Hello,

We sell kits to pilots who film indoors and close to people. We need the bare frame of a ducted quadcopter for 3-inch (76.2 mm) propellers, in our 145 class: 145 mm between diagonally opposite motors. Buyers fit their own electronics. We expect 500 kits a year. It is a premium product, so fit and finish matter more than the lowest price.

The frame must take:
- motors of size 1306 to 1506: four M2 screws on a 12 mm circle, three 1.6 mm leads, 4.5 N of thrust each
- boards on a 20 x 20 mm M2 pattern
- an action camera, 62.3 x 44.9 x 24.6 mm and 117 g, looking up about 30 degrees
- a 19 mm wide pilot's camera with a 14 mm lens and an M2 screw each side, set by hand for height and for tilt up to 30 degrees
- a battery of up to 200 g on a 15 mm strap
- a video antenna with an SMA bulkhead connector, a buzzer board with two M2 holes 14.8 mm apart, and either two 2.4 GHz wire aerials or a T antenna with 3 mm arms

Our flight times assume a 128 g frame. Motors and electronics add about 110 g, so count on 550 g in the air. With antennas on, it must fit a case compartment of 225 x 225 x 115 mm.

It will hit door frames and land badly on concrete. It should survive a 10 g landing on one corner and a 5 g knock from below at the outer edge of one duct. A pilot must be able to change a broken duct with hand tools, without unsoldering a motor.

We have a general workshop for metal and plastics, with machining, sheet work, printing and finishing, and regular suppliers for castings, mouldings, composites, stock sections and fasteners.

Regards

# The design

**What the frame has to carry**

At 550 g the aircraft weighs 5.4 N. Four motors give 18 N, so full throttle is 3.3 g. The battery then presses on its seat with 6.7 N and the action camera with 3.8 N. Crashes are worse: the landing puts 10 × 5.4 = 54 N under one motor, and the knock puts 5 × 5.4 = 27 N under a duct's outer edge. The arms are sized by these two, not by flight.

**Fitting four ducts and two cameras into 145 mm**

A square layout puts the rotors 102.5 mm apart each way. With inlet lips 89.4 mm across, only about 14 mm is free between the front lips where the pilot's camera sits, and that camera is 19 mm wide. I therefore push the ducts together lengthwise, at 90 mm, which leaves 0.6 mm between lips. The diagonal then sets 113.7 mm across. The same place now has 28 mm, enough for the camera and two 2.4 mm mounting tabs.

The body is two plates on four 30 mm posts. Boards and pilot's camera go between them, and battery and action camera on top. The lips end 1.4 mm below the top plate.

**Arms for a landing on one corner**

One flat base plate carries motors, ducts and posts. Each motor pad has a 6 mm arm to the body, a 4.8 mm link to the other pad on its side, and a 3.2 mm strut to the duct's outer screw, which is the lowest point there and takes the knock.

A plain 2 mm plate is too thin. The knock gives 27 N × 68.5 mm / 4 mm³ = 462 MPa at the arm's root, close to the 500 MPa yield of 7075-T6. At 3 mm the same section sees 206 MPa. That leaves room to save weight, so pockets 2.2 mm deep are milled into the underside, leaving a 0.8 mm skin. The pocketed arm then sees 27 × 50 / 4.8 = 281 MPa in the knock and 54 × 20 / 5.8 = 186 MPa in the landing, ignoring help from the link. With holes and windows I estimate a landing peak of about 300 MPa.

Carbon laminate is the serious rival, and its lower density would probably bring the kit to its target mass. But a cross-woven sheet is stiffest along its fibres, and the arms lie 32.5 degrees off them. The top plate also needs threads for the action camera's rear screws. A nut there would foul the duct lips 1.4 mm below. I choose 7075-T6 for both plates, routed, tumbled and anodised black, and accept the extra mass in this first model only.

The top plate is 2 mm thick with triangular windows. Unpierced, it would sag 0.1 mm under the battery at full throttle. With windows and slots I estimate up to 0.4 mm, within the 1.4 mm gap.

The action camera makes the nose heavy: a 200 g battery must sit about 117 × 48 / 200 = 28 mm aft of centre to balance it. A strap round the plate's waist would hold it 28 mm ahead of its middle, and a knock could throw it out onto someone. Further aft, a strap round the plate's edges would have only 1.6 mm beside the rear lips. So it runs through two slots, 16.4 x 2.8 mm, centred 28 mm aft, and clears the lips by over 3 mm.

**Ducts that come off over the motor leads**

A single moulding for all four ducts would need a tool over 200 mm wide, and one crack would scrap the lot. Four identical ducts need one smaller mould, which 2,000 pieces a year can support. They are PC-ABS, for toughness, with a 1.2 mm wall. The bore is 77.6 mm at the rim and opens by 0.5 degrees of draft, so the tip gap is 0.7 to 0.9 mm.

Three M2 screws enter bosses from below. The bosses reach inside the propeller's circle, so the blades must run more than 9.4 mm above the plate. A 9 x 4 mm notch in the lower rim straddles the motor's leads, so the duct lifts off with the leads still soldered.

**Soft pieces that grip**

The action camera could sit in a rigid frame with a clamp screw, but that passes every knock to the camera. A TPU band 0.3 mm undersize holds it by stretch, with a pocket and a 1 mm lip round the lens block. The camera's centre lies 31 mm above the plate and between the two screw rows.

The pilot's camera could hang between fixed side plates, but they would need slots for height. Instead, two TPU sleeves with 4.7 mm bores grip the 5 mm knurled front posts. They slide and swivel by hand, and the camera tilts about its side screws, which sit in slots in the tabs.

Feet, nose bumper, tail fork and antenna holder are TPU too. Printing is cheaper to start at 500 kits. I mould them because the grip depends on a few tenths of interference, and layer lines are where a stretched thin wall tears. This takes six moulds.

**Antennas and wiring**

Fork and holder are 7 and 23 mm high, so together they fill the rear posts and need no screws. The holder aims the SMA connector aft and 20 degrees up. Two PA6 tubes, 86 mm long, carry the wire aerials and pass the rear lips by about 1 mm. The fork holds a T antenna with its arms 0.5 mm under the rear ducts.

Motor leads run along the arms to the boards. The battery covers the top plate's tail, where a notch only saves weight. Its lead therefore comes up beside the plate's waist, on either side, between hooked horns with tips 8.2 mm apart. No duct lip lies below it there.

**Bought parts**

These are two tube caps, ten M3 button screws in lengths of 6, 8 and 10 mm, and twelve thread-forming M2 x 8 screws.

The top plate's rear screws have heads 1.65 mm high, right under the battery. The box must therefore also hold a 3 mm self-adhesive foam pad with holes for them and two slots for the strap, which weighs under 1 g. It is to be stuck to the top plate before the strap goes in, and isn't in the model yet.

**Assembly and service**

Bumper, posts and feet go on the base first. Brackets, fork and holder slide over the posts, then the ducts are screwed on from below. The top plate, with the strap already in its slots, and the cradle follow, then the tubes and caps. The cradle's four screws lie under its band, so the empty band is leaned aside for a straight driver.

A front duct lifts straight out only after the top plate, whose edge overlaps the lip by up to 2.3 mm.

**Check against the brief**

- 145 mm diagonal, 3-inch propellers, motor and board patterns: met, with a 77.6 mm bore and M2 holes on a 12 mm circle and 20 x 20 mm apart.
- Case of 225 x 225 x 115 mm: met, at 203 x 200 x 103 mm with tubes and caps. A video antenna up to about 75 mm long fits too.
- Frame mass of 128 g: missed, at an estimated 144 g. With the 200 g battery the aircraft reaches 571 g, which raises the crash loads by 4%. To lose the 16 g, both plates must go to carbon laminate before release, with fibres along the arms too and flush threaded inserts for the action camera's rear screws. Thickness and the mass really saved have to be worked out against all three crash cases below, and the plates will cost more.
- 10 g landing and 5 g knock: not shown. At 571 g a landing on a foot peaks at about 312 MPa, below yield, but the knock could reach 470 MPa if holes and pockets raise it as much. Tilted over about 8 degrees, the aircraft lands on a duct's outer screw instead: 56 × 50 / 4.8 = 583 MPa without the link's help, above yield. The laminate plates must be sized for all three cases, then tested.
- Door frames: side blows on the 1.2 mm duct walls aren't calculated, and must be tried on moulded ducts before release.
- Action camera at 30 degrees: met, in a band tilted 30 degrees and shaped for the 44.9 x 24.6 mm body. Its hold in a crash is still to be tested.
- Pilot's camera: a level 19 mm camera has 11 mm of height to use, and less when tilted. Tilt to 30 degrees is to be tested with the chosen camera.
- 15 mm strap: met, in 16.4 mm slots over the middle of a 200 g battery.
- Antennas and buzzer board: seats provided; radio range to be tested.
- Duct change without unsoldering: met, with the propeller off, and the top plate too for a front duct.
- Cost: not costed. Seven moulds for 500 kits are the main risk, so their prices must be known before any is ordered.

There are other weak spots. The six screws of bumper and cradle clamp through soft TPU, so they are only snugged and rely on threadlocker. If they loosen in a vibration test, metal sleeves must go through the TPU. The action camera overhangs each front inlet by up to 19 mm, and a 38 mm wide battery overhangs each rear one by about 7 mm. Their effect on thrust must be tested. The strap's loose end must be tucked in and the battery lead tied short, to stay out of the inlets. A 150 g battery would balance only 37 mm aft, so in the middle of the strap it leaves the aircraft's centre of gravity about 3 mm too far forward; it must be strapped in 9 mm further aft. The laminate plates are not in the model yet: it still has both aluminium ones.

design.py (build123d, millimetres) builds the pieces and their assembly, and ends with product, the parts list, where each made piece names the folder of its shop programs. Its other words: bodies: what moves as one, the first standing still; joins: how the copies of a body hold; joints: a tree, each at 0 in the pose drawn; stops: copies that meet at the end of a range; order: each copy with the way it comes from, and how far; show: about six seconds of the product at work; carries: the load of its use; yearly: how many are made in a year; spec: the ratings, loads, sizes and flows of such a product; tools: tool points with their payload.

FILE: design.py
"""Angela 145: frame kit of a 3-inch ducted camera quadcopter. The nose points to -y."""

from math import cos, radians, sin, sqrt, tan

from build123d import *


# ---- Rotor axes
WHEELBASE = 145
ROTOR_Y = 45
ROTOR_X = sqrt((WHEELBASE / 2) ** 2 - ROTOR_Y**2)
ARM_ANGLE = 32.5  # of each arm, from the cross axis
CORNERS = [(-1, -1), (1, -1), (1, 1), (-1, 1)]

# ---- Levels and posts
FOOT_H, BASE_T, POST_H, TOP_T = 6, 3, 30, 2
DECK_Z = FOOT_H + BASE_T
ROOF_Z = DECK_Z + POST_H
POST_D, POST_CHAMFER = 5, 0.2  # diamond knurl over the whole length
POST_THREAD, POST_DRILLED = 8, 10  # M3 at both ends, depths
FRONT_X, FRONT_Y = 11, -70.7
REAR_X, REAR_Y = 7, 49.7
CRADLE_PITCH = 34.5
MID_Y = FRONT_Y + CRADLE_PITCH
FRONT_POSTS = [(-FRONT_X, FRONT_Y), (FRONT_X, FRONT_Y)]
REAR_POSTS = [(-REAR_X, REAR_Y), (REAR_X, REAR_Y)]
CRADLE_TAPS = [(-FRONT_X, MID_Y), (FRONT_X, MID_Y)]
M3, M3_CLEAR, TAP_DRILL, M2, M2_CLEAR = 3, 3.2, 2.5, 2, 2.2
LONG_SCREW, SHORT_SCREW, CRADLE_SCREW, DUCT_SCREW = 10, 8, 6, 8  # lengths
M3_HEAD, M2_HEAD = (5.7, 1.65, 2), (3.5, 1.3, 1.3)  # button heads: diameter, height, key
GRIP, LEAD_IN = 0.3, 0.3  # a soft piece is stretched or squeezed by GRIP where it holds
DRAFT, DEEP_DRAFT, BORE_DRAFT = 2, 1, 0.5  # of the soft pieces: low walls, tall walls, and bores on the posts
SLEEVE_D, TIGHT_BORE, EASY_BORE = 8.2, POST_D - GRIP, POST_D - 0.2  # at their waists: to stay where it is set, and to slide on by hand

# ---- Duct, for a 3-inch (76.2) propeller
DUCT_H, DUCT_WALL, DUCT_DRAFT = 28.6, 1.2, 0.5
BORE_R, LIP_R, LIP_T, FLARE_R = 38.8, 44.7, 0.9, 5.7
BEAD_R, BEAD_H, BEAD_EDGE_H, BEAD_FILLET = 40.5, 1.2, 0.9, 0.6
BOSS_CIRCLE_R, BOSS_D, BOSS_H, BOSS_TIP, BOSS_TIP_R = 39.5, 5, 5, 9.4, 0.4
BOSS_ANGLES, BOSS_FILLET = (0, 169, 191), 0.5
SEAM_R, SEAM_PROUD, SEAM_H = 0.5, 0.12, 24  # up both sides of the barrel, where the mould's slides meet
BOSS_PILOT, BOSS_PILOT_DEPTH = 1.6, 6  # for a thread-forming M2 screw
NOTCH_W, NOTCH_H, NOTCH_R = 9, 4, 1  # in the rim, between the inner bosses: the motor's three leads pass here, on top of the arm

PLATE_ALLOY = "aluminium 7075-T6"

# ---- Base plate. Outlines are corners (x, y, radius), given for the +x side
MOTOR_PCD, MOTOR_RELIEF = 12, 5.5  # motor face of sizes 1306 to 1506: four M2 on a 12 mm circle
STACK_PITCH = 20  # standard 20 x 20 board stack, M2 holes
ARM_W, STRUT_W, EAR_R = 6, 3.2, 2.3
FRONT_ARM_L, REAR_ARM_L, ARM_INNER_L, ARM_CROTCH = 29, 31, 34, 5.7  # from the rotor axis to the corners of an arm's edges
PAD_EDGE = [(-10.3, ARM_W / 2, 2), (-4.8, 7, EAR_R), (0, 5.3, 5), (4.8, 7, EAR_R), (11, STRUT_W / 2, 2)]  # along and across the arm
STRUT_END = [(BOSS_CIRCLE_R - 4.6, STRUT_W / 2, 4), (BOSS_CIRCLE_R, EAR_R, EAR_R), (BOSS_CIRCLE_R + EAR_R, EAR_R - 0.2, 2)]
PAD_WINDOW = [(5, -3, 0.8), (10.6, 0, 0.8), (5, 3, 0.8)]
LINK_W, LINK_KNEE_X, LINK_KNEE_Y, LINK_MIDDLE_X, LINK_ROOT = 4.8, 53.1, 11.5, 49.4, (58.7, 40.9, 2)
WAIST_X, NOSE_X, TAIL_X, TAIL_Y = 14, 15.7, 11, 54
NOSE_EDGE = [(0, -73.2, 0), (6, -72.8, 1.2), (7.8, -74.7, 1.2), (11.5, -74.4, 4), (16.7, -70.8, 1), (NOSE_X, -67.5, 3), (NOSE_X, -43.5, 12)]
WAIST_EDGE = [(30.9, 15.4, EAR_R), (19, 16.8, 5), (WAIST_X + 0.8, 10.5, 4), (WAIST_X + 0.8, 8.4, 1.2), (WAIST_X, 7.2, 1.2)]
TAIL_EDGE = [(TAIL_X, 39.5, 8), (TAIL_X, TAIL_Y, 4), (0, TAIL_Y, 0)]
BAY_WINDOW = (10.4, 14, 2)
TIE_SLOT_X, TIE_SLOT = 10, (6.5, 2.6)
VENT_X, VENT_Y, VENT = 3, 37, (9.4, 3)
BAY_TRIANGLE = [(1, 14.5, 1.2), (11.5, 14.5, 1.2), (6.2, 34, 1.6)]
BASE_WINDOWS = [
    [(4.2, -52, 0.9), (11.8, -38.5, 1), (11.8, -57, 1)],
    [(1.8, -55.5, 1.5), (5.2, -55.8, 1.5), (7.6, -59.4, 1.2), (1.8, -59.9, 1.2)],
    [(1.8, -62.5, 1.2), (12, -60.8, 1.2), (12, -66.6, 1.2), (1.8, -68.5, 1.2)],
    [(15, -40.8, 1), (20, -36.8, 5), (26.6, -33.8, 1), (28, -30.2, 1), (23.2, -30.2, 0.9), (22.4, -33.1, 2.2), (17.5, -33.1, 2.2),
     (17.5, -27.6, 1.1), (15, -27.6, 1.1)],
    [(21.3, 25, 1), (21.3, 27.9, 1), (17.5, 28.2, 2), (17.3, 32.6, 1.2), (13.8, 32.6, 1.2), (13.8, 22.8, 1.5)],
]
# Pockets in the underside keep the weight down. Edges, cross ribs, the arms' roots, pads and screw seats stay whole
POCKET_DEPTH, CHANNEL_W, CHANNEL_END = 2.2, 2.8, (55.5, 34)
NOSE_POCKET = [(6, -70.6, 2), (11, -65.4, 2), (11, -44.6, 2)]
VENT_POCKET = [(9.5, 33.4, 2), (9.5, 40.6, 2)]
BAY_POCKET = [(9, 13.4, 2), (13, 17.6, 2), (12.4, 28, 2)]
STACK_POCKET = [(6.4, 10, 2), (TIE_SLOT_X + 0.6, 5.8, 2)]
TAIL_POCKET = [(3.6, 44.6, 2), (3.6, 52.6, 2)]
WING_POCKET = [(17, -17.6, 1.2), (25, -17.6, 1.2), (26.6, -23.4, 1.2), (17, -22, 1.2)]
ARM_POCKET = [(-21, 1.3, 1.2), (-9.5, 1.7, 1.2), (-9.5, -1.7, 1.2), (-21, -1.3, 1.2)]  # along and across the arm

# ---- Top plate
TOP_X, TOP_EAR_R, TOP_TAPER_Y = 13.8, 3.3, 18.5
NOSE_NOTCH_X, NOSE_NOTCH_Y = 7.2, -62
EAR_INNER_X, EAR_OUTER_X, TAPER_X, TAIL_EAR_X = 7.5, 14.1, 13, 10.1
TAIL_SLOT_X, TAIL_SLOT_MOUTH_X, TAIL_SLOT_Y = 2.9, 3.5, 42.2
STRAP_X, STRAP_Y, STRAP_SLOT = 8, 28, (16.4, 2.8)  # for a 15 mm strap, over the middle of a 200 g battery that balances the action camera
LEAD_Y = 0.6  # the battery lead comes up here, between the horns of either side
HORN = [(TOP_X, 17, 3), (17.9, 11.8, 4), (19.3, 4.1, 1.2), (16.5, 4.1, 1.2), (15.7, 8.2, 0.85), (TOP_X, 8.2, 0.85)]
TRUSS_Y, TRUSS_PITCH, TRUSS_R = 6.7, 18, 1.7
TRUSS_HALF, TRUSS_INNER, TRUSS_OUTER, TRUSS_DEPTH = 9.9, 1.7, 11.8, 10.1
CHEVRONS = [(20, 5, 4.2), (30.5, 5, 4.2)]  # point, width, half span; between the strap's slots
CHEVRON_SWEEP, CHEVRON_R = 20, 1.3
FOOT_WINDOW_Y, FOOT_WINDOW = -49.4, (18, 18, 3)  # under the cradle
TAP_LOBE_X, TAP_LOBE_L = 15.4, 8  # the edge swells round the tapped holes, under the cradle's ears

# ---- Cradle: a band round the action camera, with frames for lens, display and shutter button. Frames are (width, height, corner radius)
CRADLE_W, CRADLE_TILT, CRADLE_FOOT_T, CRADLE_EAR, CRADLE_EDGE = 30.6, 30, 3.4, 3.8, 0.6
CRADLE_FRONT_Y, CRADLE_REAR_Y = FRONT_Y - CRADLE_EAR, MID_Y + CRADLE_EAR
CRADLE_FILLET, REAR_NOTCH_X, REAR_NOTCH_MOUTH_X, REAR_NOTCH_Y = 3, 3.8, 7, -39.7
SEAT_Y, SEAT_Z = -48.7, 5.7  # the camera's lower back edge, above the top plate
SEAT_DEPTH, SEAT_H = 24.6, 44.9  # the body of a GoPro Hero 6 or 7; the band's waist is GRIP smaller all round
BAND_T, BAND_BEVEL, BAND_R, FRAME_BLEND = 2.1, 3.6, 3, 1.5
WEDGE_CORES, WEDGE_CORE, WEDGE_CORE_END = [(-6.8, -4.3), (6.8, -4.3)], (11.4, 4.2, 1), 4.6  # hollow underneath
LENS_AT, LENS_GUARD, LENS_WINDOW = (14.4, 29.5), (34.6, 31.4, 7), (25.8, 23.2, 2.5)
LENS_POCKET, LENS_POCKET_DEPTH, LENS_LEAD = (31, 28.5, 5.5), 8.5, 0.5  # keys that camera's lens block, behind the guard's lip
LENS_LIP, LENS_GUARD_L, LENS_NECK_TOP, LENS_EDGE = 1, 5.6, 41, 1
GUARD_FRONT = SEAT_DEPTH + LENS_POCKET_DEPTH + LENS_LIP
GUARD_BACK = GUARD_FRONT - LENS_GUARD_L
DISPLAY_AT, DISPLAY_FRAME, DISPLAY_PROUD = (-15.9, 27.8), (22.2, 24.2, 2), 0.7
DISPLAY_WINDOW_X, DISPLAY_WINDOW = -14.2, (17.4, 17.8, 1)
BUTTON_AT, BUTTON_FRAME, BUTTON_WINDOW = (-15, 12.7), (19.6, 19.4, 2.5), (14, 13.8, 2)

# ---- Pilot camera brackets, for a 19 mm micro camera with a 14 mm lens and one M2 screw a side
PILOT_W, LENS_GAP = 19, 14.8  # between the tabs, and between the flats of the sleeves
BRACKET_H, BRACKET_Z, TAB_L, TAB_T = 10.8, 23.6, 13.2, 2.4
TAB_NOSE, TAB_NOSE_R, TAB_SLOT = 18.6, 3.2, (11, 14)
TAB_FACE = FRONT_X - PILOT_W / 2
SWING_IN, SWING_OUT = 255, 20  # either way, until the tab comes up to the duct

# ---- Nose bumper
BUMPER_FLOOR, BUMPER_BACK_Y, BUMPER_PLAY, BUMPER_EDGE = 4.4, -65.4, 0.1, 0.6
BUMPER_RIM = [(0, -75.8, 0), (5.4, -75.5, 1), (7, -77, 1.2), (12, -76.3, 5), (18.4, -72.2, 2), (17.8, -66.8, 1), (15, -66.6, 1),
              (13.5, BUMPER_BACK_Y, 2), (0, BUMPER_BACK_Y, 0)]
HEAD_POCKET_D, HEAD_POCKET_DEPTH = 6.2, 2.4

# ---- Motor foot
FOOT_LOBE_R, FOOT_TAIL, FOOT_TAIL_W, FOOT_BORE = 3.2, 13.5, 8, 3.2
FOOT_NECK, FOOT_SHOULDER, FOOT_SHOULDER_R = 8, 7.2, 2.9
FOOT_POCKET_D, FOOT_WEB = 4, 2  # pockets for the heads of the motor screws
SPIGOT_H = 1.2  # plugs into the middle hole of the pad, and leaves 1.8 of it to the clip of the motor's shaft

# ---- Tail fork, the seat of a T antenna
COLLAR_H, PRONG_TOP, PRONG_DROP = 7, 4.4, 3
PRONG_X, PRONG_Y, FORK_CROTCH_Y = 23.4, 30.2, 6.5
FORK_PLAY = 0.3  # behind the base plate's tail
PRONG = [(0, 0, 0), (REAR_X + SLEEVE_D / 2, 0, 0), (PRONG_X, 22.5, 2), (PRONG_X, PRONG_Y, 2), (16.6, PRONG_Y, 2),
         (3.4, FORK_CROTCH_Y, 2), (0, FORK_CROTCH_Y, 0)]
PRONG_RIDGE = [(8.5, 3.4, 2), (21.8, PRONG_TOP, 3), (PRONG_Y + 1, PRONG_TOP, 4.5)]  # seen from the side, (y, z, radius)
PRONG_KEEL = [(17, -PRONG_DROP, 5), (23, -5, 4), (PRONG_Y + 1, -5, 4.5)]  # round the eye
PRONG_CORE, PRONG_CORE_H = [(7.6, 9.5, 1), (13.6, 9.5, 1), (21, 23, 1), (21, 28, 1), (17.9, 28, 1)], 4  # hollow underneath
COLLAR_CORE, COLLAR_CORE_DEPTH = (6, 5.4, 1), 5  # between the collars, under the holder
PRONG_EYE_Y, PRONG_CHAMFER = 25.8, 4
PRONG_EYE_Z, PRONG_EYE_D = -2, 3.2  # the antenna's 3 mm arms pass under the rear ducts
ARCH_W, ARCH_TOP_W = 7.2, 4.4

# ---- Antenna holder and tubes
HOLDER_H = POST_H - COLLAR_H
HOLDER_FRONT, HOLDER_BACK = 2, 5.3
HOOD_W, HOOD_LOW, HOOD_TOP_Y, HOOD_SLOPE, HOOD_BLEND = 13.4, 8, 4.5, 20, 1.5
SMA_D, SMA_Z = 6.5, 16.3  # SMA bulkhead, 1/4-36
SMA_POCKET, SMA_PANEL = (8, 9.6), 2.5  # the pocket that holds the flats of its hexagon, and the wall under its nut
SMA_WAY_Y, SMA_WAY_Z, SMA_WAY = 2.4, 14.8, (11.6, 11, 0.6)  # the sleeves are open here: it goes in between the bare posts
LAMP_HOLE_X, LAMP_HOLE_Z = 7.4, 4.5  # M2 screws of the buzzer and lamp board
LAMP_PAD_W, LAMP_PAD_L, LAMP_PAD_H, LAMP_HOLE_DEPTH = 4.4, 2.5, 10.4, 4
SOCKET_MOUTH, SOCKET_D, SOCKET_L = (11.6, 10.6, 15.7), 6.2, 11.5
SOCKET_DEPTH = 8.5
WIRE_HOLE, WIRE_KNEE, WIRE_TURN = 2.2, 0.8, 60  # under the tube's seat the aerial bends easily forward, round the sleeve
TUBE_SPLAY, TUBE_RISE = 27.5, 46
TUBE_D, TUBE_WALL, TUBE_L = 3, 0.6, 86
SOCKET_BORE = TUBE_D - GRIP
CAP_D, CAP_DEPTH = 5.2, 11.5

UP = (Align.CENTER, Align.CENTER, Align.MIN)
DOWN = (Align.CENTER, Align.CENTER, Align.MAX)
OVER = Rot(180, 0, 0)


def outline(corners):
    """A face from corners (x, y, radius)."""
    with BuildSketch(mode=Mode.PRIVATE) as face:
        with BuildLine():
            FilletPolyline([c[:2] for c in corners], radius=[c[2] for c in corners], close=True)
        make_face()
    return face.sketch


def mirrored(corners, x=1, y=1):
    return [(c[0] * x, c[1] * y, c[2]) for c in corners]


def both_sides(half):
    """The whole of an outline that is given for +x, from centre line to centre line."""
    half = [c for c in half if c[0] or c[2]]
    return half + mirrored([c for c in reversed(half) if c[0]], x=-1)


def on_arm(along, across, radius=0):
    """A corner near the rear right rotor: outward along its arm, and across it away from the waist."""
    a = radians(ARM_ANGLE)
    return (ROTOR_X + along * cos(a) - across * sin(a), ROTOR_Y + along * sin(a) + across * cos(a), radius)


def rotor_seat(side, end, z=0):
    """A rotor's axis, with x pointing outward along its arm."""
    turn = end * ARM_ANGLE if side > 0 else 180 - end * ARM_ANGLE
    return Location((side * ROTOR_X, end * ROTOR_Y, z), (0, 0, turn))


def boss_places():
    return [Rot(0, 0, a) * Pos(BOSS_CIRCLE_R, 0) for a in BOSS_ANGLES]


def motor_screw_places():
    return [Rot(0, 0, 45 + 90 * k) * Pos(MOTOR_PCD / 2, 0) for k in range(4)]


def tube_axis(side):
    """A tube's axis in the holder, from its seat outward."""
    splay, rise = radians(TUBE_SPLAY), radians(TUBE_RISE)
    way = Vector(side * sin(splay) * cos(rise), cos(splay) * cos(rise), sin(rise))
    mouth = Vector(side * SOCKET_MOUTH[0], *SOCKET_MOUTH[1:])
    return Plane(mouth - way * SOCKET_DEPTH, x_dir=(cos(splay), -side * sin(splay), 0), z_dir=way)


def wire_way(side):
    """The axis of the aerial's hole, from its knee outward."""
    knee, turn = tube_axis(side).offset(-WIRE_KNEE), radians(WIRE_TURN)
    return Plane(knee.origin, x_dir=knee.y_dir, z_dir=knee.x_dir * side * sin(turn) - knee.z_dir * cos(turn))


def hood_face():
    """The holder's sloping face, at the video antenna's connector."""
    slope = radians(HOOD_SLOPE)
    return Plane((0, HOOD_TOP_Y + (HOLDER_H - SMA_Z) * tan(slope), SMA_Z), x_dir=(1, 0, 0), z_dir=(0, cos(slope), sin(slope)))


def lamp_faces():
    return [Plane((side * LAMP_HOLE_X, HOLDER_BACK + LAMP_PAD_L, LAMP_HOLE_Z), z_dir=(0, 1, 0)) for side in (-1, 1)]


def camera_seat():
    """The action camera's back, in the cradle: x across, y up the back, z along the lens."""
    tilt = radians(CRADLE_TILT)
    return Plane((0, SEAT_Y, SEAT_Z), x_dir=(1, 0, 0), z_dir=(0, -cos(tilt), sin(tilt)))


def camera_floor(height):
    """A plane at a height up the camera's back: x across, y along the lens, z downward."""
    seat = camera_seat()
    return Plane(seat.origin + seat.y_dir * height, x_dir=(1, 0, 0), z_dir=-seat.y_dir)


def ease(length, draft):
    return length * tan(radians(draft))


def extrude_drafted(sketch, angle, up=0, down=0, mode=Mode.ADD):
    """Extrudes a private sketch up and down from its plane, with walls that lean in by the angle, or out if it is negative."""
    plane = sketch.workplanes[0]
    for face in sketch.sketch.faces():
        for length, lean in ((up, angle), (-down, -angle)):
            if length:
                with BuildPart(mode=Mode.PRIVATE) as block:
                    extrude(face, length, dir=plane.z_dir)
                    draft(block.faces().filter_by(plane, reverse=True), plane, lean)
                add(block.part, mode=mode)


def cored_hole(d, length):
    """A moulded hole that is d across at z = 0, and widens along z."""
    Cone(d / 2, d / 2 + ease(length, DRAFT), length, align=UP, mode=Mode.SUBTRACT)


def sleeve_bore(d, length, waist):
    """The room for a post: d across at the height waist, and wider toward both mouths, which have a lead-in."""
    def wall(z, more=0):
        return (d / 2 + ease(abs(z - waist), BORE_DRAFT) + more, z)

    with BuildPart(mode=Mode.PRIVATE) as bore:
        with BuildSketch(Plane.XZ):
            mouths = wall(0, LEAD_IN), wall(length, LEAD_IN)
            Polygon((0, 0), mouths[0], *[wall(z) for z in sorted({LEAD_IN, waist, length - LEAD_IN})], mouths[1], (0, length), align=None)
        revolve(axis=Axis.Z)
    return bore.part


def base_pockets():
    """The corners of each pocket in the base plate's underside."""
    link = [(*CHANNEL_END, 1.2), (LINK_KNEE_X, LINK_KNEE_Y, 8)]
    link += [(LINK_MIDDLE_X, 0, 3)] + mirrored(link, y=-1)[::-1]
    channel = [(x + CHANNEL_W / 2, y, r) for x, y, r in link] + [(x - CHANNEL_W / 2, y, r) for x, y, r in reversed(link)]
    arm = [on_arm(*c) for c in ARM_POCKET]
    middle = [NOSE_POCKET, mirrored(VENT_POCKET, y=-1), mirrored(BAY_POCKET, y=-1), STACK_POCKET + mirrored(STACK_POCKET, y=-1)[::-1],
              BAY_POCKET, VENT_POCKET, TAIL_POCKET]
    paired = [WING_POCKET, mirrored(arm, y=-1), channel, arm]
    return [both_sides(half) for half in middle] + [mirrored(corners, x=side) for side in (-1, 1) for corners in paired]


def make_base_plate():
    motor_end = [on_arm(*c) for c in PAD_EDGE + STRUT_END + mirrored(PAD_EDGE[3:] + STRUT_END, y=-1)[::-1]]
    wing = motor_end + [LINK_ROOT, (LINK_KNEE_X + LINK_W / 2, LINK_KNEE_Y, 8)]
    front_wing = mirrored([on_arm(-FRONT_ARM_L, ARM_W / 2, 15)] + wing, y=-1)
    rear_wing = wing[::-1] + [on_arm(-REAR_ARM_L, ARM_W / 2, 12)]
    edge = NOSE_EDGE + front_wing + [(LINK_MIDDLE_X + LINK_W / 2, 0, 2)] + rear_wing + TAIL_EDGE
    bay = [(LINK_KNEE_X - LINK_W / 2, LINK_KNEE_Y, 8), on_arm(-ARM_CROTCH, -ARM_W / 2, 2.8), on_arm(-ARM_INNER_L, -ARM_W / 2, 3)] + WAIST_EDGE
    side_window = [(LINK_MIDDLE_X - LINK_W / 2, 0, 4)] + bay + mirrored(bay, y=-1)[::-1]
    with BuildPart() as plate:
        with BuildSketch():
            add(outline(both_sides(edge)))
        extrude(amount=BASE_T)
        with BuildSketch():
            for corners in (side_window, *BASE_WINDOWS):
                add(outline(corners))
            for end in (-1, 1):  # the rear vents and triangles repeat the front ones
                add(outline(mirrored(BAY_TRIANGLE, y=end)))
                add(outline(mirrored([on_arm(*c) for c in PAD_WINDOW], y=end)))
                with Locations((VENT_X, VENT_Y * end)):
                    SlotOverall(*VENT, rotation=90)
            with Locations((TIE_SLOT_X, 0)):
                SlotOverall(*TIE_SLOT, rotation=90)
            mirror(about=Plane.YZ)
            RectangleRounded(*BAY_WINDOW)
        extrude(amount=BASE_T, both=True, mode=Mode.SUBTRACT)
        with BuildSketch():
            for corners in base_pockets():
                add(outline(corners))
        extrude(amount=POCKET_DEPTH, both=True, mode=Mode.SUBTRACT)
        with Locations(*[rotor_seat(*corner) for corner in CORNERS]):
            Hole(MOTOR_RELIEF / 2)
            with Locations(*motor_screw_places(), *boss_places()):
                Hole(M2_CLEAR / 2)
        with GridLocations(STACK_PITCH, STACK_PITCH, 2, 2):
            Hole(M2_CLEAR / 2)
        with Locations(*FRONT_POSTS, *REAR_POSTS):
            Hole(M3_CLEAR / 2)
    return plate.part


def make_top_plate():
    nose, tail = FRONT_Y - TOP_EAR_R, REAR_Y + TOP_EAR_R
    horn = [(x, LEAD_Y + y, r) for x, y, r in HORN]
    front_horn = [(x, LEAD_Y - y, r) for x, y, r in HORN]
    nose_edge = [(0, NOSE_NOTCH_Y, 0), (EAR_INNER_X, NOSE_NOTCH_Y, 7), (EAR_INNER_X, nose, 3), (EAR_OUTER_X, nose, 3)]
    tail_edge = [(TAPER_X, TOP_TAPER_Y, 3), (TAIL_EAR_X, tail, 3), (TAIL_SLOT_MOUTH_X, tail, 3),
                 (TAIL_SLOT_X, TAIL_SLOT_Y, 2.8), (0, TAIL_SLOT_Y, 0)]
    lobe = [(TOP_X, MID_Y - TAP_LOBE_L, 8), (TAP_LOBE_X, MID_Y, 8), (TOP_X, MID_Y + TAP_LOBE_L, 8)]
    half = nose_edge + lobe + front_horn + horn[:0:-1] + tail_edge
    with BuildPart() as plate:
        with BuildSketch():
            add(outline(both_sides(half)))
            for k in range(3):
                y = TRUSS_Y - k * TRUSS_PITCH
                base, point = (TRUSS_OUTER, TRUSS_OUTER - TRUSS_DEPTH) if k % 2 else (TRUSS_INNER, TRUSS_INNER + TRUSS_DEPTH)
                triangle = [(base, y - TRUSS_HALF, TRUSS_R), (point, y, TRUSS_R), (base, y + TRUSS_HALF, TRUSS_R)]
                for side in (-1, 1):
                    add(outline(mirrored(triangle, x=side)), mode=Mode.SUBTRACT)
            for y, width, span in CHEVRONS:
                tip = y + span * tan(radians(CHEVRON_SWEEP))
                chevron = [(0, y, 2), (span, tip, CHEVRON_R), (span, tip + width, CHEVRON_R), (0, y + width, 2)]
                add(outline(both_sides(chevron)), mode=Mode.SUBTRACT)
            with Locations((0, FOOT_WINDOW_Y)):
                RectangleRounded(*FOOT_WINDOW, mode=Mode.SUBTRACT)
            with Locations((-STRAP_X, STRAP_Y), (STRAP_X, STRAP_Y)):
                SlotOverall(*STRAP_SLOT, rotation=90, mode=Mode.SUBTRACT)
        extrude(amount=TOP_T)
        with Locations(*FRONT_POSTS, *REAR_POSTS):
            Hole(M3_CLEAR / 2)
        with Locations(*CRADLE_TAPS):
            Hole(M3 / 2)
    return plate.part


def plain_duct():
    """The duct without the notch in its rim."""
    slope = tan(radians(DUCT_DRAFT))
    throat_z = DUCT_H - FLARE_R
    throat_r = BORE_R + throat_z * slope
    with BuildPart() as duct:
        with BuildSketch(Plane.XZ):
            with BuildLine():
                bead = [(BEAD_R, 0), (BEAD_R, BEAD_EDGE_H), (BORE_R + DUCT_WALL, BEAD_H)]
                Polyline((throat_r, throat_z), (BORE_R, 0), *bead, (throat_r + DUCT_WALL, throat_z))
                TangentArc((throat_r + DUCT_WALL, throat_z), (LIP_R, DUCT_H - LIP_T), tangent=(slope, 1))
                Line((LIP_R, DUCT_H - LIP_T), (LIP_R, DUCT_H))
                TangentArc((throat_r, throat_z), (LIP_R, DUCT_H), tangent=(slope, 1))
            wall = make_face()
            fillet(wall.vertices().sort_by_distance(bead[-1])[0], BEAD_FILLET)
        revolve(axis=Axis.Z)
        with BuildPart(mode=Mode.PRIVATE) as boss:
            with BuildSketch(Plane.XZ):
                with BuildLine():
                    shoulder = (BOSS_D / 2 - BOSS_H * slope, BOSS_H)
                    Polyline((BOSS_TIP_R, BOSS_TIP), (0, BOSS_TIP), (0, 0), (BOSS_D / 2, 0), shoulder)
                    TangentArc(shoulder, (BOSS_TIP_R, BOSS_TIP), tangent=(-slope, 1))
                make_face()
            revolve(axis=Axis.Z)
        with Locations(*boss_places()):
            add(boss.part)
        fillet(duct.edges().filter_by(GeomType.BSPLINE), BOSS_FILLET)
        with PolarLocations(BORE_R + DUCT_WALL + SEAM_PROUD - SEAM_R, 2, start_angle=90), Locations(Pos(0, 0, BEAD_EDGE_H / 2)):
            Cylinder(SEAM_R, SEAM_H, rotation=(0, DUCT_DRAFT, 0), align=UP)
        with Locations(*boss_places()):
            Cylinder(BOSS_PILOT / 2, BOSS_PILOT_DEPTH, align=UP, mode=Mode.SUBTRACT)
            Cone(BOSS_PILOT / 2 + LEAD_IN, BOSS_PILOT / 2, LEAD_IN, align=UP, mode=Mode.SUBTRACT)
    return duct.part


def notch_room():
    """The way of the motor's leads through the duct's wall."""
    with BuildPart(mode=Mode.PRIVATE) as room:
        with BuildSketch(Plane.YZ):
            RectangleRounded(NOTCH_W, 2 * NOTCH_H, NOTCH_R)
        extrude(amount=-LIP_R)
    return room.part


def make_duct():
    with BuildPart() as duct:
        add(plain_duct())
        add(notch_room(), mode=Mode.SUBTRACT)
    return duct.part


def make_standoff():
    with BuildPart() as post:
        Cylinder(POST_D / 2, POST_H, align=UP)
        chamfer(post.edges().filter_by(GeomType.CIRCLE), POST_CHAMFER)
        for end in (Plane.XY, Plane((0, 0, POST_H), z_dir=(0, 0, -1))):
            with Locations(end):
                Cylinder(M3 / 2, POST_THREAD, align=UP, mode=Mode.SUBTRACT)
                Cylinder(TAP_DRILL / 2, POST_DRILLED, align=UP, mode=Mode.SUBTRACT)
                Cone(M3 / 2 + POST_CHAMFER, M3 / 2, POST_CHAMFER, align=UP, mode=Mode.SUBTRACT)
    return post.part


def band_stock():
    """Band and foot of the cradle, wider than they end up. The band is thickest in the middle, where the mould parts."""
    tilt, seat = radians(CRADLE_TILT), camera_seat()
    front, top, foot_t = SEAT_DEPTH + BAND_T, SEAT_H + BAND_T, CRADLE_FOOT_T + ease(FRONT_X, DEEP_DRAFT)

    def on_band(forward, up):
        point = seat.from_local_coords((0, up, forward))
        return (point.Y, point.Z, BAND_R)

    rise, front_y, rear_y = SEAT_Z - foot_t, CRADLE_FRONT_Y - 1, CRADLE_REAR_Y + 1
    back_root = (SEAT_Y + BAND_T / cos(tilt) - rise * tan(tilt), foot_t, CRADLE_FILLET)
    front_root = (SEAT_Y - BAND_T / sin(tilt) + rise / tan(tilt), foot_t, CRADLE_FILLET)
    band = [on_band(-BAND_T, top - BAND_BEVEL), on_band(BAND_BEVEL - BAND_T, top), on_band(front, top), on_band(front, -BAND_T)]
    with BuildPart(mode=Mode.PRIVATE) as stock:
        with BuildSketch(Plane.YZ, mode=Mode.PRIVATE) as side:
            add(outline([(front_y, -1, 0), (rear_y, -1, 0), (rear_y, foot_t, 0), back_root, *band, front_root, (front_y, foot_t, 0)]))
        extrude_drafted(side, DEEP_DRAFT, CRADLE_W, CRADLE_W)
        split(bisect_by=Plane.XY)
    return stock.part


def side_frame(plane, at, frame):
    """A frame that stands out of the band's -x side, blended into its edge."""
    (x, y), (width, height, radius), edge, root = at, frame, -CRADLE_W / 2, frame[1] / 2 + FRAME_BLEND + 0.1
    half = [(edge + 1, root, 0), (edge, root, 0), (edge, height / 2, FRAME_BLEND), (x - width / 2, height / 2, radius)]
    with BuildPart(mode=Mode.PRIVATE) as block:
        with BuildSketch(plane), Locations((0, y)):
            add(outline(half + mirrored(half, y=-1)[::-1]))
        extrude(amount=2 * BAND_T, both=True)
        add(band_stock(), mode=Mode.INTERSECT)
    return block.part


def lens_guard():
    """The ring round the lens. Its neck joins the band inboard and below, so that a finger lifts the far side over the lens block."""
    seat = camera_seat()
    with BuildPart(mode=Mode.PRIVATE) as guard:
        with BuildSketch(seat.offset(GUARD_FRONT), mode=Mode.PRIVATE) as ring, Locations(LENS_AT):
            RectangleRounded(*LENS_GUARD)
        extrude_drafted(ring, -DEEP_DRAFT, down=GUARD_FRONT - SEAT_DEPTH - BAND_T / 2)
        fillet(guard.faces().filter_by(seat).sort_by(Axis(seat.origin, seat.z_dir))[-1].edges(), LENS_EDGE)
        with BuildSketch(seat.offset(GUARD_BACK)):
            Rectangle(4 * CRADLE_W, 4 * SEAT_H)
            Rectangle(CRADLE_W, 2 * LENS_NECK_TOP, mode=Mode.SUBTRACT)
        extrude(amount=SEAT_DEPTH - GUARD_BACK, mode=Mode.SUBTRACT)
    return guard.part


def cradle_blank():
    """The cradle before its screw holes are drilled. Stands on z = 0, in the frame's own x and y."""
    seat, half = camera_seat(), CRADLE_W / 2
    roof, face = camera_floor(SEAT_H - 2 * GRIP), seat.offset(SEAT_DEPTH - 2 * GRIP)
    plan = [(0, NOSE_NOTCH_Y, 0), (NOSE_NOTCH_X - LEAD_IN, NOSE_NOTCH_Y, 6.5), (NOSE_NOTCH_X, CRADLE_FRONT_Y, CRADLE_EAR),
            (half, CRADLE_FRONT_Y, CRADLE_EAR), (half, CRADLE_REAR_Y, 2.5), (REAR_NOTCH_MOUTH_X, CRADLE_REAR_Y, 2.5),
            (REAR_NOTCH_X, REAR_NOTCH_Y, 4.5), (0, REAR_NOTCH_Y, 0)]
    back, front, low, high = GRIP, SEAT_DEPTH - GRIP, GRIP, SEAT_H - GRIP
    room = [(back, low, 0.5), (front, low, 0.5), (front, high, 2), (back + BAND_BEVEL / 2, high, 1), (back, high - BAND_BEVEL / 2, 1)]
    with BuildPart() as cradle:
        with BuildSketch():
            add(outline(both_sides(plan)))
        extrude(amount=CRADLE_FOOT_T + 1)
        with Locations((0, SEAT_Y, CRADLE_FOOT_T + 1)):
            Box(CRADLE_W, 2 * SEAT_H, 2 * SEAT_H, align=UP)
        add(band_stock(), mode=Mode.INTERSECT)
        walls = cradle.faces().filter_by(lambda wall: abs(wall.normal_at().Z) < 0.001)
        fillet(walls.edges().filter_by(Axis.Z, reverse=True).filter_by_position(Axis.Z, 1, 2 * SEAT_H), CRADLE_EDGE)
        add([lens_guard(), side_frame(roof, BUTTON_AT, BUTTON_FRAME), side_frame(face, DISPLAY_AT, DISPLAY_FRAME)])
        with BuildSketch(seat.offset(SEAT_DEPTH + BAND_T / 2)), Locations(DISPLAY_AT):
            RectangleRounded(*DISPLAY_FRAME)
        extrude(amount=BAND_T / 2 + DISPLAY_PROUD)
        with BuildSketch(Plane(seat.origin, x_dir=seat.z_dir, z_dir=(-1, 0, 0)), mode=Mode.PRIVATE) as camera:
            add(outline(room))
        extrude_drafted(camera, -DEEP_DRAFT, CRADLE_W, CRADLE_W, Mode.SUBTRACT)
        with BuildSketch(seat.offset(GUARD_FRONT - LENS_LIP), mode=Mode.PRIVATE) as pocket, Locations(LENS_AT):
            RectangleRounded(*LENS_POCKET)
        extrude_drafted(pocket, -DEEP_DRAFT, down=LENS_POCKET_DEPTH + 1, mode=Mode.SUBTRACT)
        with BuildSketch(seat.offset(SEAT_DEPTH + LENS_LEAD), mode=Mode.PRIVATE) as lead_in, Locations(LENS_AT):
            RectangleRounded(*LENS_POCKET)
        extrude_drafted(lead_in, -45, down=2 * LENS_LEAD, mode=Mode.SUBTRACT)
        with BuildSketch(seat.offset(GUARD_FRONT)), Locations(LENS_AT):
            RectangleRounded(*LENS_WINDOW)
        extrude(amount=-LENS_LIP, mode=Mode.SUBTRACT)
        with BuildSketch(face, mode=Mode.PRIVATE) as display, Locations((DISPLAY_WINDOW_X, DISPLAY_AT[1])):
            RectangleRounded(*DISPLAY_WINDOW)
        extrude_drafted(display, -DRAFT, up=2 * BAND_T, mode=Mode.SUBTRACT)
        with BuildSketch(roof, mode=Mode.PRIVATE) as button, Locations(BUTTON_AT):
            RectangleRounded(*BUTTON_WINDOW)
        extrude_drafted(button, -DRAFT, down=2 * BAND_T, mode=Mode.SUBTRACT)
        with BuildSketch(seat.offset(WEDGE_CORE_END), mode=Mode.PRIVATE) as cores, Locations(*WEDGE_CORES):
            RectangleRounded(*WEDGE_CORE)
        extrude_drafted(cores, -DEEP_DRAFT, down=3 * SEAT_Z, mode=Mode.SUBTRACT)
    return cradle.part


def make_cradle():
    with BuildPart() as cradle:
        add(cradle_blank())
        with Locations(*FRONT_POSTS, *CRADLE_TAPS):
            Cylinder(M3_CLEAR / 2, CRADLE_FOOT_T + 1, align=UP, mode=Mode.SUBTRACT)
    return cradle.part


def make_camera_bracket():
    """The camera lies on the +x side; turned over, the same piece serves the other post."""
    waist = BRACKET_H / 2
    with BuildPart() as bracket:
        with BuildSketch(Plane.XY.offset(waist), mode=Mode.PRIVATE) as plan:
            Circle(SLEEVE_D / 2)
            with Locations((FRONT_X - LENS_GAP / 2, 0)):
                Rectangle(SLEEVE_D, SLEEVE_D, align=(Align.MIN, Align.CENTER), mode=Mode.SUBTRACT)
            with Locations((TAB_FACE, 0)):
                Rectangle(TAB_T, TAB_NOSE, align=(Align.MAX, Align.MIN))
        extrude_drafted(plan, DEEP_DRAFT, waist, waist)
        with BuildSketch(Plane.YZ):
            add(outline([(-SLEEVE_D, 0, 0), (TAB_L, 0, 2), (TAB_NOSE, waist, TAB_NOSE_R), (TAB_L, BRACKET_H, 2), (-SLEEVE_D, BRACKET_H, 0)]))
            with Locations((sum(TAB_SLOT) / 2, waist)):
                SlotCenterToCenter(TAB_SLOT[1] - TAB_SLOT[0], M2_CLEAR, mode=Mode.SUBTRACT)
        extrude(amount=SLEEVE_D, both=True, mode=Mode.INTERSECT)
        add(sleeve_bore(TIGHT_BORE, BRACKET_H, waist), mode=Mode.SUBTRACT)
    return bracket.part


def make_nose_bumper():
    """In the frame's own x and y; the base plate lies on z = 0."""
    with BuildPart() as bumper:
        with BuildSketch(mode=Mode.PRIVATE) as rim:
            add(outline(both_sides(BUMPER_RIM)))
        extrude_drafted(rim, DRAFT, BASE_T, BUMPER_FLOOR)
        chamfer(bumper.faces().sort_by(Axis.Z)[0].edges(), BUMPER_EDGE)
        fillet(bumper.faces().sort_by(Axis.Z)[-1].edges(), BUMPER_EDGE)
        with BuildSketch(mode=Mode.PRIVATE) as nose:
            add(outline(both_sides(NOSE_EDGE)))
            offset(amount=BUMPER_PLAY)
        extrude_drafted(nose, -DRAFT, up=BASE_T, mode=Mode.SUBTRACT)
        with Locations(*FRONT_POSTS):
            Hole(M3_CLEAR / 2)
            with Locations(Pos(0, 0, HEAD_POCKET_DEPTH - BUMPER_FLOOR) * OVER):
                cored_hole(HEAD_POCKET_D, HEAD_POCKET_DEPTH)
    return bumper.part


def make_motor_foot():
    """The motor pad lies on z = 0, and the arm runs to -x."""
    corner = MOTOR_PCD / 2 / sqrt(2) + FOOT_LOBE_R
    tail = [(-FOOT_TAIL, FOOT_TAIL_W / 2, 1), (-FOOT_NECK, FOOT_TAIL_W / 2, 0.5)]
    half = tail + [(-FOOT_SHOULDER, corner, FOOT_SHOULDER_R), (corner, corner, FOOT_LOBE_R)]
    with BuildPart() as foot:
        with BuildSketch(mode=Mode.PRIVATE) as pad:
            add(outline(half + mirrored(half, y=-1)[::-1]))
        extrude_drafted(pad, DRAFT, down=FOOT_H)
        with BuildSketch(Plane.XZ):
            Polygon((-FOOT_TAIL, -FOOT_WEB), (-FOOT_TAIL, -FOOT_H), (-FOOT_TAIL + FOOT_H - FOOT_WEB, -FOOT_H), align=None)
        extrude(amount=FOOT_TAIL_W, both=True, mode=Mode.SUBTRACT)
        Cylinder((MOTOR_RELIEF + GRIP) / 2, SPIGOT_H, align=UP)
        chamfer(foot.faces().sort_by(Axis.Z)[-1].edges(), LEAD_IN)
        Hole(FOOT_BORE / 2)
        with Locations(*motor_screw_places()):
            Hole(M2_CLEAR / 2)
        with Locations(Pos(0, 0, -FOOT_WEB) * OVER), Locations(Pos(), *motor_screw_places()):
            cored_hole(FOOT_POCKET_D, FOOT_H - FOOT_WEB)
    return foot.part


def fork_blank():
    """The tail fork before its eyes are drilled. Lies on the base plate, z = 0, with its origin between the rear posts."""
    tail = TAIL_Y - REAR_Y + FORK_PLAY
    seat = [(-SLEEVE_D, 0, 0), (tail, 0, 0), (tail + ease(PRONG_DROP, DRAFT), -PRONG_DROP, 0)]
    with BuildPart() as fork:
        with BuildSketch(Plane.XY.offset(LEAD_IN), mode=Mode.PRIVATE) as plan:
            add(outline(both_sides(PRONG)))
            SlotCenterToCenter(2 * REAR_X, SLEEVE_D)
        extrude_drafted(plan, DRAFT, COLLAR_H, COLLAR_H)
        with BuildSketch(Plane.YZ):
            add(outline(seat + PRONG_KEEL + PRONG_RIDGE[::-1] + [(HOLDER_BACK, COLLAR_H, 0), (-SLEEVE_D, COLLAR_H, 0)]))
        extrude(amount=2 * PRONG_X, both=True, mode=Mode.INTERSECT)
        with BuildSketch(Plane.XZ):
            Polygon((PRONG_X, PRONG_TOP), (PRONG_X - PRONG_CHAMFER, PRONG_TOP), (PRONG_X, PRONG_TOP - PRONG_CHAMFER), align=None)
            mirror(about=Plane.YZ)
            Polygon((-ARCH_W / 2, -PRONG_DROP), (ARCH_W / 2, -PRONG_DROP), (ARCH_TOP_W / 2, 0), (-ARCH_TOP_W / 2, 0), align=None)
        extrude(amount=PRONG_Y, both=True, mode=Mode.SUBTRACT)
        with BuildSketch(Plane.XY.offset(PRONG_CORE_H - PRONG_DROP), mode=Mode.PRIVATE) as cores:
            add([outline(mirrored(PRONG_CORE, x=side)) for side in (-1, 1)])
        extrude_drafted(cores, -DRAFT, down=COLLAR_H, mode=Mode.SUBTRACT)
        with BuildSketch(Plane.XY.offset(COLLAR_H), mode=Mode.PRIVATE) as core:
            RectangleRounded(*COLLAR_CORE)
        extrude_drafted(core, DRAFT, down=COLLAR_CORE_DEPTH, mode=Mode.SUBTRACT)
        with Locations((-REAR_X, 0), (REAR_X, 0)):
            add(sleeve_bore(EASY_BORE, COLLAR_H, LEAD_IN), mode=Mode.SUBTRACT)
    return fork.part


def make_tail_fork():
    with BuildPart() as fork:
        add(fork_blank())
        with Locations(Pos(0, PRONG_EYE_Y, PRONG_EYE_Z) * Rot(0, 90, 0)):
            Hole(PRONG_EYE_D / 2)
    return fork.part


def connector_room():
    """The pocket for the video connector's hexagon, and its way in from the front."""
    floor, (width, height) = hood_face().offset(-SMA_PANEL), SMA_POCKET
    low, high = sorted((floor.from_local_coords((0, end * height / 2)) for end in (-1, 1)), key=lambda point: point.Z)
    lower_y = SMA_WAY_Y - 0.2
    with BuildPart(mode=Mode.PRIVATE) as room:
        with BuildSketch(Plane.YZ):
            Polygon((low.Y, low.Z), (high.Y, high.Z), (lower_y, high.Z), (lower_y, low.Z - ease(low.Y - lower_y, HOOD_SLOPE)), align=None)
        extrude(amount=width / 2, both=True)
        with BuildSketch(Plane.XZ.offset(-SMA_WAY_Y), mode=Mode.PRIVATE) as way, Locations((0, SMA_WAY_Z)):
            RectangleRounded(*SMA_WAY)
        extrude_drafted(way, -DEEP_DRAFT, up=SLEEVE_D)
    return room.part


def holder_blank():
    """The antenna holder before its slanted holes are drilled."""
    width, waist = REAR_X + SLEEVE_D / 2, Plane.XY.offset(HOOD_LOW)
    lamp_seat = [(0, HOLDER_FRONT, 0), (REAR_X, HOLDER_FRONT, 0), (REAR_X, 0, 0), (width, 0, 0), (width, HOLDER_BACK, 1.2), (0, HOLDER_BACK, 0)]
    with BuildPart() as holder:
        with BuildSketch(waist, mode=Mode.PRIVATE) as hood, Locations((0, HOLDER_FRONT)):
            Rectangle(HOOD_W, HOOD_W, align=(Align.CENTER, Align.MIN))
        extrude_drafted(hood, DEEP_DRAFT, up=HOLDER_H - HOOD_LOW)
        split(bisect_by=hood_face(), keep=Keep.BOTTOM)
        fillet(holder.faces().filter_by(hood_face())[0].edges().sort_by(SortBy.LENGTH)[-2:], HOOD_BLEND)
        with BuildSketch(waist, mode=Mode.PRIVATE) as sleeves, Locations((-REAR_X, 0), (REAR_X, 0)):
            Circle(SLEEVE_D / 2)
        extrude_drafted(sleeves, DEEP_DRAFT, up=HOLDER_H - HOOD_LOW)
        with BuildSketch(waist, mode=Mode.PRIVATE) as wall:
            add([sleeves.sketch_local, outline(both_sides(lamp_seat))])
        extrude_drafted(wall, DEEP_DRAFT, down=HOOD_LOW)
        with BuildSketch(Plane.XY.offset(LAMP_PAD_H), mode=Mode.PRIVATE) as pads:
            with Locations((-LAMP_HOLE_X, HOLDER_BACK), (LAMP_HOLE_X, HOLDER_BACK)):
                RectangleRounded(LAMP_PAD_W, 2 * LAMP_PAD_L, 0.6)
        extrude_drafted(pads, DEEP_DRAFT, down=LAMP_PAD_H)
        with Locations(*[tube_axis(side).offset(SOCKET_DEPTH) for side in (-1, 1)]):
            Cylinder(SOCKET_D / 2, SOCKET_L, align=DOWN)
        add(connector_room(), mode=Mode.SUBTRACT)
        with Locations((-REAR_X, 0), (REAR_X, 0)):
            add(sleeve_bore(EASY_BORE, HOLDER_H, HOOD_LOW), mode=Mode.SUBTRACT)
    return holder.part


def make_antenna_holder():
    """Stands on the tail fork, z = 0, with its origin between the rear posts."""
    with BuildPart() as holder:
        add(holder_blank())
        for side in (-1, 1):
            with Locations(tube_axis(side).offset(SOCKET_DEPTH)):
                CounterSinkHole(SOCKET_BORE / 2, SOCKET_BORE / 2 + LEAD_IN, SOCKET_DEPTH, counter_sink_angle=90)
            with Locations(tube_axis(side).offset(-WIRE_KNEE)):
                Cylinder(WIRE_HOLE / 2, WIRE_KNEE, align=UP, mode=Mode.SUBTRACT)
                Cone(0, WIRE_HOLE / 2, 0.3 * WIRE_HOLE, align=DOWN, mode=Mode.SUBTRACT)
            with Locations(wire_way(side)):
                Cylinder(WIRE_HOLE / 2, SLEEVE_D, align=UP, mode=Mode.SUBTRACT)
        with Locations(hood_face()):
            Cylinder(SMA_D / 2, SMA_PANEL, align=DOWN, mode=Mode.SUBTRACT)
        with Locations(*lamp_faces()):
            Cylinder(BOSS_PILOT / 2, LAMP_HOLE_DEPTH, align=DOWN, mode=Mode.SUBTRACT)
    return holder.part


def make_antenna_tube():
    with BuildPart() as tube:
        with BuildSketch():
            Circle(TUBE_D / 2)
            Circle(TUBE_D / 2 - TUBE_WALL, mode=Mode.SUBTRACT)
        extrude(amount=TUBE_L)
    return tube.part


def make_tube_cap():
    """The tube ends at z = 0."""
    with BuildPart() as cap:
        Sphere(CAP_D / 2, arc_size1=0, align=UP)
        Cylinder(CAP_D / 2, CAP_DEPTH, align=DOWN)
        Cylinder(SOCKET_BORE / 2, CAP_DEPTH, align=DOWN, mode=Mode.SUBTRACT)
    return cap.part


def button_screw(d, length, head_d, head_h, key):
    with BuildPart() as screw:
        with BuildSketch(Plane.XZ):
            with BuildLine():
                rim, crown = (head_d / 2, 0.15 * head_h), (0.2 * head_d, head_h)
                Polyline(crown, (0, head_h), (0, -length), (0.38 * d, -length), (d / 2, 0.12 * d - length), (d / 2, 0), (head_d / 2, 0), rim)
                RadiusArc(rim, crown, -0.55 * head_d)
            make_face()
        revolve(axis=Axis.Z)
        with BuildSketch(Plane.XY.offset(head_h)):
            RegularPolygon(key / 2, 6, major_radius=False)
        extrude(amount=-0.63 * head_h, mode=Mode.SUBTRACT)
    return screw.part


def make_long_screw():
    return button_screw(M3, LONG_SCREW, *M3_HEAD)


def make_short_screw():
    return button_screw(M3, SHORT_SCREW, *M3_HEAD)


def make_cradle_screw():
    return button_screw(M3, CRADLE_SCREW, *M3_HEAD)


def make_duct_screw():
    return button_screw(M2, DUCT_SCREW, *M2_HEAD)

HOLDER_AT = Pos(0, REAR_Y, DECK_Z + COLLAR_H)
TUBES = [HOLDER_AT * tube_axis(side).location for side in (-1, 1)]
TOP_Z = ROOF_Z + TOP_T

if __name__ == "__main__":
    duct, foot, post, bracket = make_duct(), make_motor_foot(), make_standoff(), make_camera_bracket()
    tube, cap, cradle_screw = make_antenna_tube(), make_tube_cap(), make_cradle_screw()
    long_screw, short_screw, duct_screw = make_long_screw(), make_short_screw(), make_duct_screw()
    assembly = Compound(children=[
        Pos(0, 0, FOOT_H) * make_base_plate(),  # Base plate-1
        Pos(0, 0, ROOF_Z) * make_top_plate(),  # Top plate-1
        *[rotor_seat(*corner, DECK_Z) * duct for corner in CORNERS],  # Duct
        *[rotor_seat(*corner, FOOT_H) * foot for corner in CORNERS],  # Motor foot
        *[Pos(*p, DECK_Z) * post for p in FRONT_POSTS + REAR_POSTS],  # Standoff
        Pos(0, 0, TOP_Z) * make_cradle(),  # Cradle-1
        Pos(*FRONT_POSTS[0], BRACKET_Z) * bracket,  # Camera bracket-1
        Pos(*FRONT_POSTS[1], BRACKET_Z + BRACKET_H) * Rot(0, 180, 0) * bracket,  # Camera bracket-2
        Pos(0, 0, FOOT_H) * make_nose_bumper(),  # Nose bumper-1
        Pos(0, REAR_Y, DECK_Z) * make_tail_fork(),  # Tail fork-1
        HOLDER_AT * make_antenna_holder(),  # Antenna holder-1
        *[place * tube for place in TUBES],  # Antenna tube
        *[place * Pos(0, 0, TUBE_L) * cap for place in TUBES],  # Tube cap
        *[Pos(*p, FOOT_H - BUMPER_FLOOR + HEAD_POCKET_DEPTH) * OVER * long_screw for p in FRONT_POSTS],  # Long screw
        *[Pos(*p, TOP_Z + CRADLE_FOOT_T) * long_screw for p in FRONT_POSTS],  # Long screw
        *[Pos(*p, FOOT_H) * OVER * short_screw for p in REAR_POSTS],  # Short screw
        *[Pos(*p, TOP_Z) * short_screw for p in REAR_POSTS],  # Short screw
        *[Pos(*p, TOP_Z + CRADLE_FOOT_T) * cradle_screw for p in CRADLE_TAPS],  # Cradle screw
        *[rotor_seat(*corner, FOOT_H) * boss * OVER * duct_screw for corner in CORNERS for boss in boss_places()],  # Duct screw
    ])


def copies(name, first, last):
    return [f"{name}-{k}" for k in range(first, last + 1)]


def soft(folder):
    return {"folder": folder, "material": "TPU", "finish": "#f02c18 plastic"}


def routed(folder):
    return {"folder": folder, "material": PLATE_ALLOY, "finish": "#202022 anodised aluminium"}


def bracket_joint(name, k):
    swing = [-SWING_OUT, SWING_IN] if k else [-SWING_IN, SWING_OUT]
    return {"name": name, "type": "turn-slide", "on": "frame", "moves": name, "at": [*FRONT_POSTS[k], BRACKET_Z], "axis": [0, 0, 1],
            "range": {"slide": [LOWEST, HIGHEST], "turn": swing}, "holds_by": [f"Camera bracket-{k + 1}", f"Standoff-{k + 1}"]}


def brackets(height, swing):
    return {"left bracket.slide": height, "right bracket.slide": height, "left bracket.turn": swing, "right bracket.turn": -swing}


LOWEST, HIGHEST = DECK_Z - BRACKET_Z, ROOF_Z - BRACKET_Z - BRACKET_H
CAMERA_AT = camera_seat().from_local_coords((0, SEAT_H / 2, SEAT_DEPTH / 2)) + Vector(0, 0, TOP_Z)
TUBE_WAYS = [list(tube_axis(side).z_dir) for side in (-1, 1)]
BATTERY_N, CAMERA_N, THRUST_N, TAKE_OFF_N = 2, 1.15, 4.5, 5.4  # 200 g, 117 g, one 1408 motor on four cells, 550 g
CLIMB, LANDING, BUMP = 4 * THRUST_N / TAKE_OFF_N, 10, 5  # load factors: at full throttle, on one foot, and on one duct's strut

product = {
    "name": "Angela 145 ducted 3-inch FPV quadcopter frame",
    "yearly": 500,
    "pieces": {
        "Base plate": routed("base_plate"),
        "Top plate": routed("top_plate"),
        "Duct": {"folder": "duct", "material": "PC-ABS", "finish": "black plastic"},
        "Standoff": {"folder": "standoff", "material": "aluminium 6061-T6", "finish": "#7a6858 anodised aluminium"},
        "Cradle": soft("cradle"),
        "Camera bracket": soft("camera_bracket"),
        "Nose bumper": soft("nose_bumper"),
        "Motor foot": soft("motor_foot"),
        "Tail fork": soft("tail_fork"),
        "Antenna holder": soft("antenna_holder"),
        "Antenna tube": {"folder": "antenna_tube", "material": "PA6", "finish": "black plastic"},
        "Tube cap": {"bought": "soft end cap for 3 mm tube, 14 long", "material": "TPE", "finish": "#f0483c plastic", "grams": 0.25},
        "Long screw": {"bought": f"ISO7380 M3x{LONG_SCREW}", "finish": "#8a8078 steel"},  # all lengths are class 12.9, black nickel
        "Short screw": {"bought": f"ISO7380 M3x{SHORT_SCREW}", "finish": "#8a8078 steel"},
        "Cradle screw": {"bought": f"ISO7380 M3x{CRADLE_SCREW}", "finish": "#8a8078 steel"},
        "Duct screw": {"bought": f"button head socket screw M2x{DUCT_SCREW}, thread-forming",
                       "material": "steel", "finish": "blackened steel", "grams": 0.25,
                       "threads": [{"male": True, "d": M2, "pitch": -0.4, "from": [0, 0, 0], "to": [0, 0, -DUCT_SCREW]}]},
    },
    "bodies": {"frame": ["Base plate-1"], "left bracket": ["Camera bracket-1"], "right bracket": ["Camera bracket-2"]},
    "joins": [
        *[[name, "Base plate-1", "press"] for name in copies("Motor foot", 1, 4)],  # once motors are fitted, their screws clamp the feet too
        *[[name, "Antenna holder-1", "press"] for name in copies("Antenna tube", 1, 2)],
        *[[f"Tube cap-{k}", f"Antenna tube-{k}", "press"] for k in (1, 2)],
    ],
    "joints": [bracket_joint("left bracket", 0), bracket_joint("right bracket", 1)],
    "stops": [{"joint": f"{name}.slide", "at": end, "between": [f"Camera bracket-{k}", plate]}
              for k, name in enumerate(("left bracket", "right bracket"), 1)
              for end, plate in ((LOWEST, "Base plate-1"), (HIGHEST, "Top plate-1"))],
    "order": [  # the M3 screws go in with medium threadlocker
        {"put": ["Base plate-1"]},
        {"put": ["Nose bumper-1"], "from": [0, 0, -1], "travel": 10},
        {"put": copies("Standoff", 1, 4), "from": [0, 0, 1], "travel": 10},
        {"put": copies("Long screw", 1, 2) + copies("Short screw", 1, 2), "from": [0, 0, -1], "travel": 15},
        {"put": copies("Motor foot", 1, 4), "from": [0, 0, -1], "travel": 10},
        {"put": ["Tail fork-1", *copies("Camera bracket", 1, 2)], "from": [0, 0, 1], "travel": 40},
        {"put": ["Antenna holder-1"], "from": [0, 0, 1], "travel": 30},
        {"put": copies("Duct", 1, 4), "from": [0, 0, 1], "travel": 40},
        {"put": copies("Duct screw", 1, 12), "from": [0, 0, -1], "travel": 15},
        {"put": ["Top plate-1"], "from": [0, 0, 1], "travel": 15},
        {"put": copies("Short screw", 3, 4), "from": [0, 0, 1], "travel": 12},
        {"put": ["Cradle-1"], "from": [0, 0, 1], "travel": 15},
        # These four are laid in under the empty band. One gripper then leans the soft band aside, 4 mm back for the front pair and
        # 15 mm forward for the rear pair, with under 10 N, and the straight driver comes down on each from above
        {"put": copies("Long screw", 3, 4), "path": [[0, 0, LONG_SCREW + 0.1], [0, -15, 0]]},
        {"put": copies("Cradle screw", 1, 2), "path": [[0, 0, CRADLE_SCREW + 0.1], [0, 15, 0]]},
        *[{"put": [f"Antenna tube-{k + 1}"], "from": way, "travel": 30} for k, way in enumerate(TUBE_WAYS)],
        *[{"put": [f"Tube cap-{k + 1}"], "from": way, "travel": 15} for k, way in enumerate(TUBE_WAYS)],
    ],
    "show": [
        {"move": brackets(HIGHEST, 0), "seconds": 1},
        {"move": brackets(LOWEST, 0), "seconds": 1.6},
        {"move": brackets(LOWEST / 2, 15), "seconds": 1.2},
        {"move": brackets(LOWEST / 2, -15), "seconds": 1.1},
        {"move": brackets(0, 0), "seconds": 1.1},
    ],
    "tools": [{"on": "Cradle-1", "at": list(CAMERA_AT), "payload_kg": 0.117}],
    "carries": [{"on": ["Top plate-1"], "newtons": BATTERY_N}, {"on": ["Cradle-1"], "newtons": CAMERA_N}],
    "spec": {
        "grams": 128,
        "size": [203, None, None],
        "mates": [["Base plate-1", f"holes {STACK_PITCH}"], ["Base plate-1", f"PCD {MOTOR_PCD}"]],
        "loads": [
            *[{"on": "Base plate-1", "newtons": THRUST_N, "way": [0, 0, 1], "at": [ROTOR_X, end * ROTOR_Y, DECK_Z]} for end in (-1, 1)],
            {"on": "Base plate-1", "newtons": LANDING * TAKE_OFF_N, "way": [0, 0, 1], "at": [ROTOR_X, -ROTOR_Y, FOOT_H]},
            {"on": "Base plate-1", "newtons": BUMP * TAKE_OFF_N, "way": [0, 0, 1], "at": [*on_arm(BOSS_CIRCLE_R, 0)[:2], FOOT_H]},
            {"on": "Top plate-1", "newtons": CLIMB * BATTERY_N, "way": [0, 0, -1], "at": [0, STRAP_Y, TOP_Z]},
            {"on": "Cradle-1", "newtons": CLIMB * CAMERA_N, "way": [0, 0, -1], "at": list(CAMERA_AT)},
        ],
    },
}
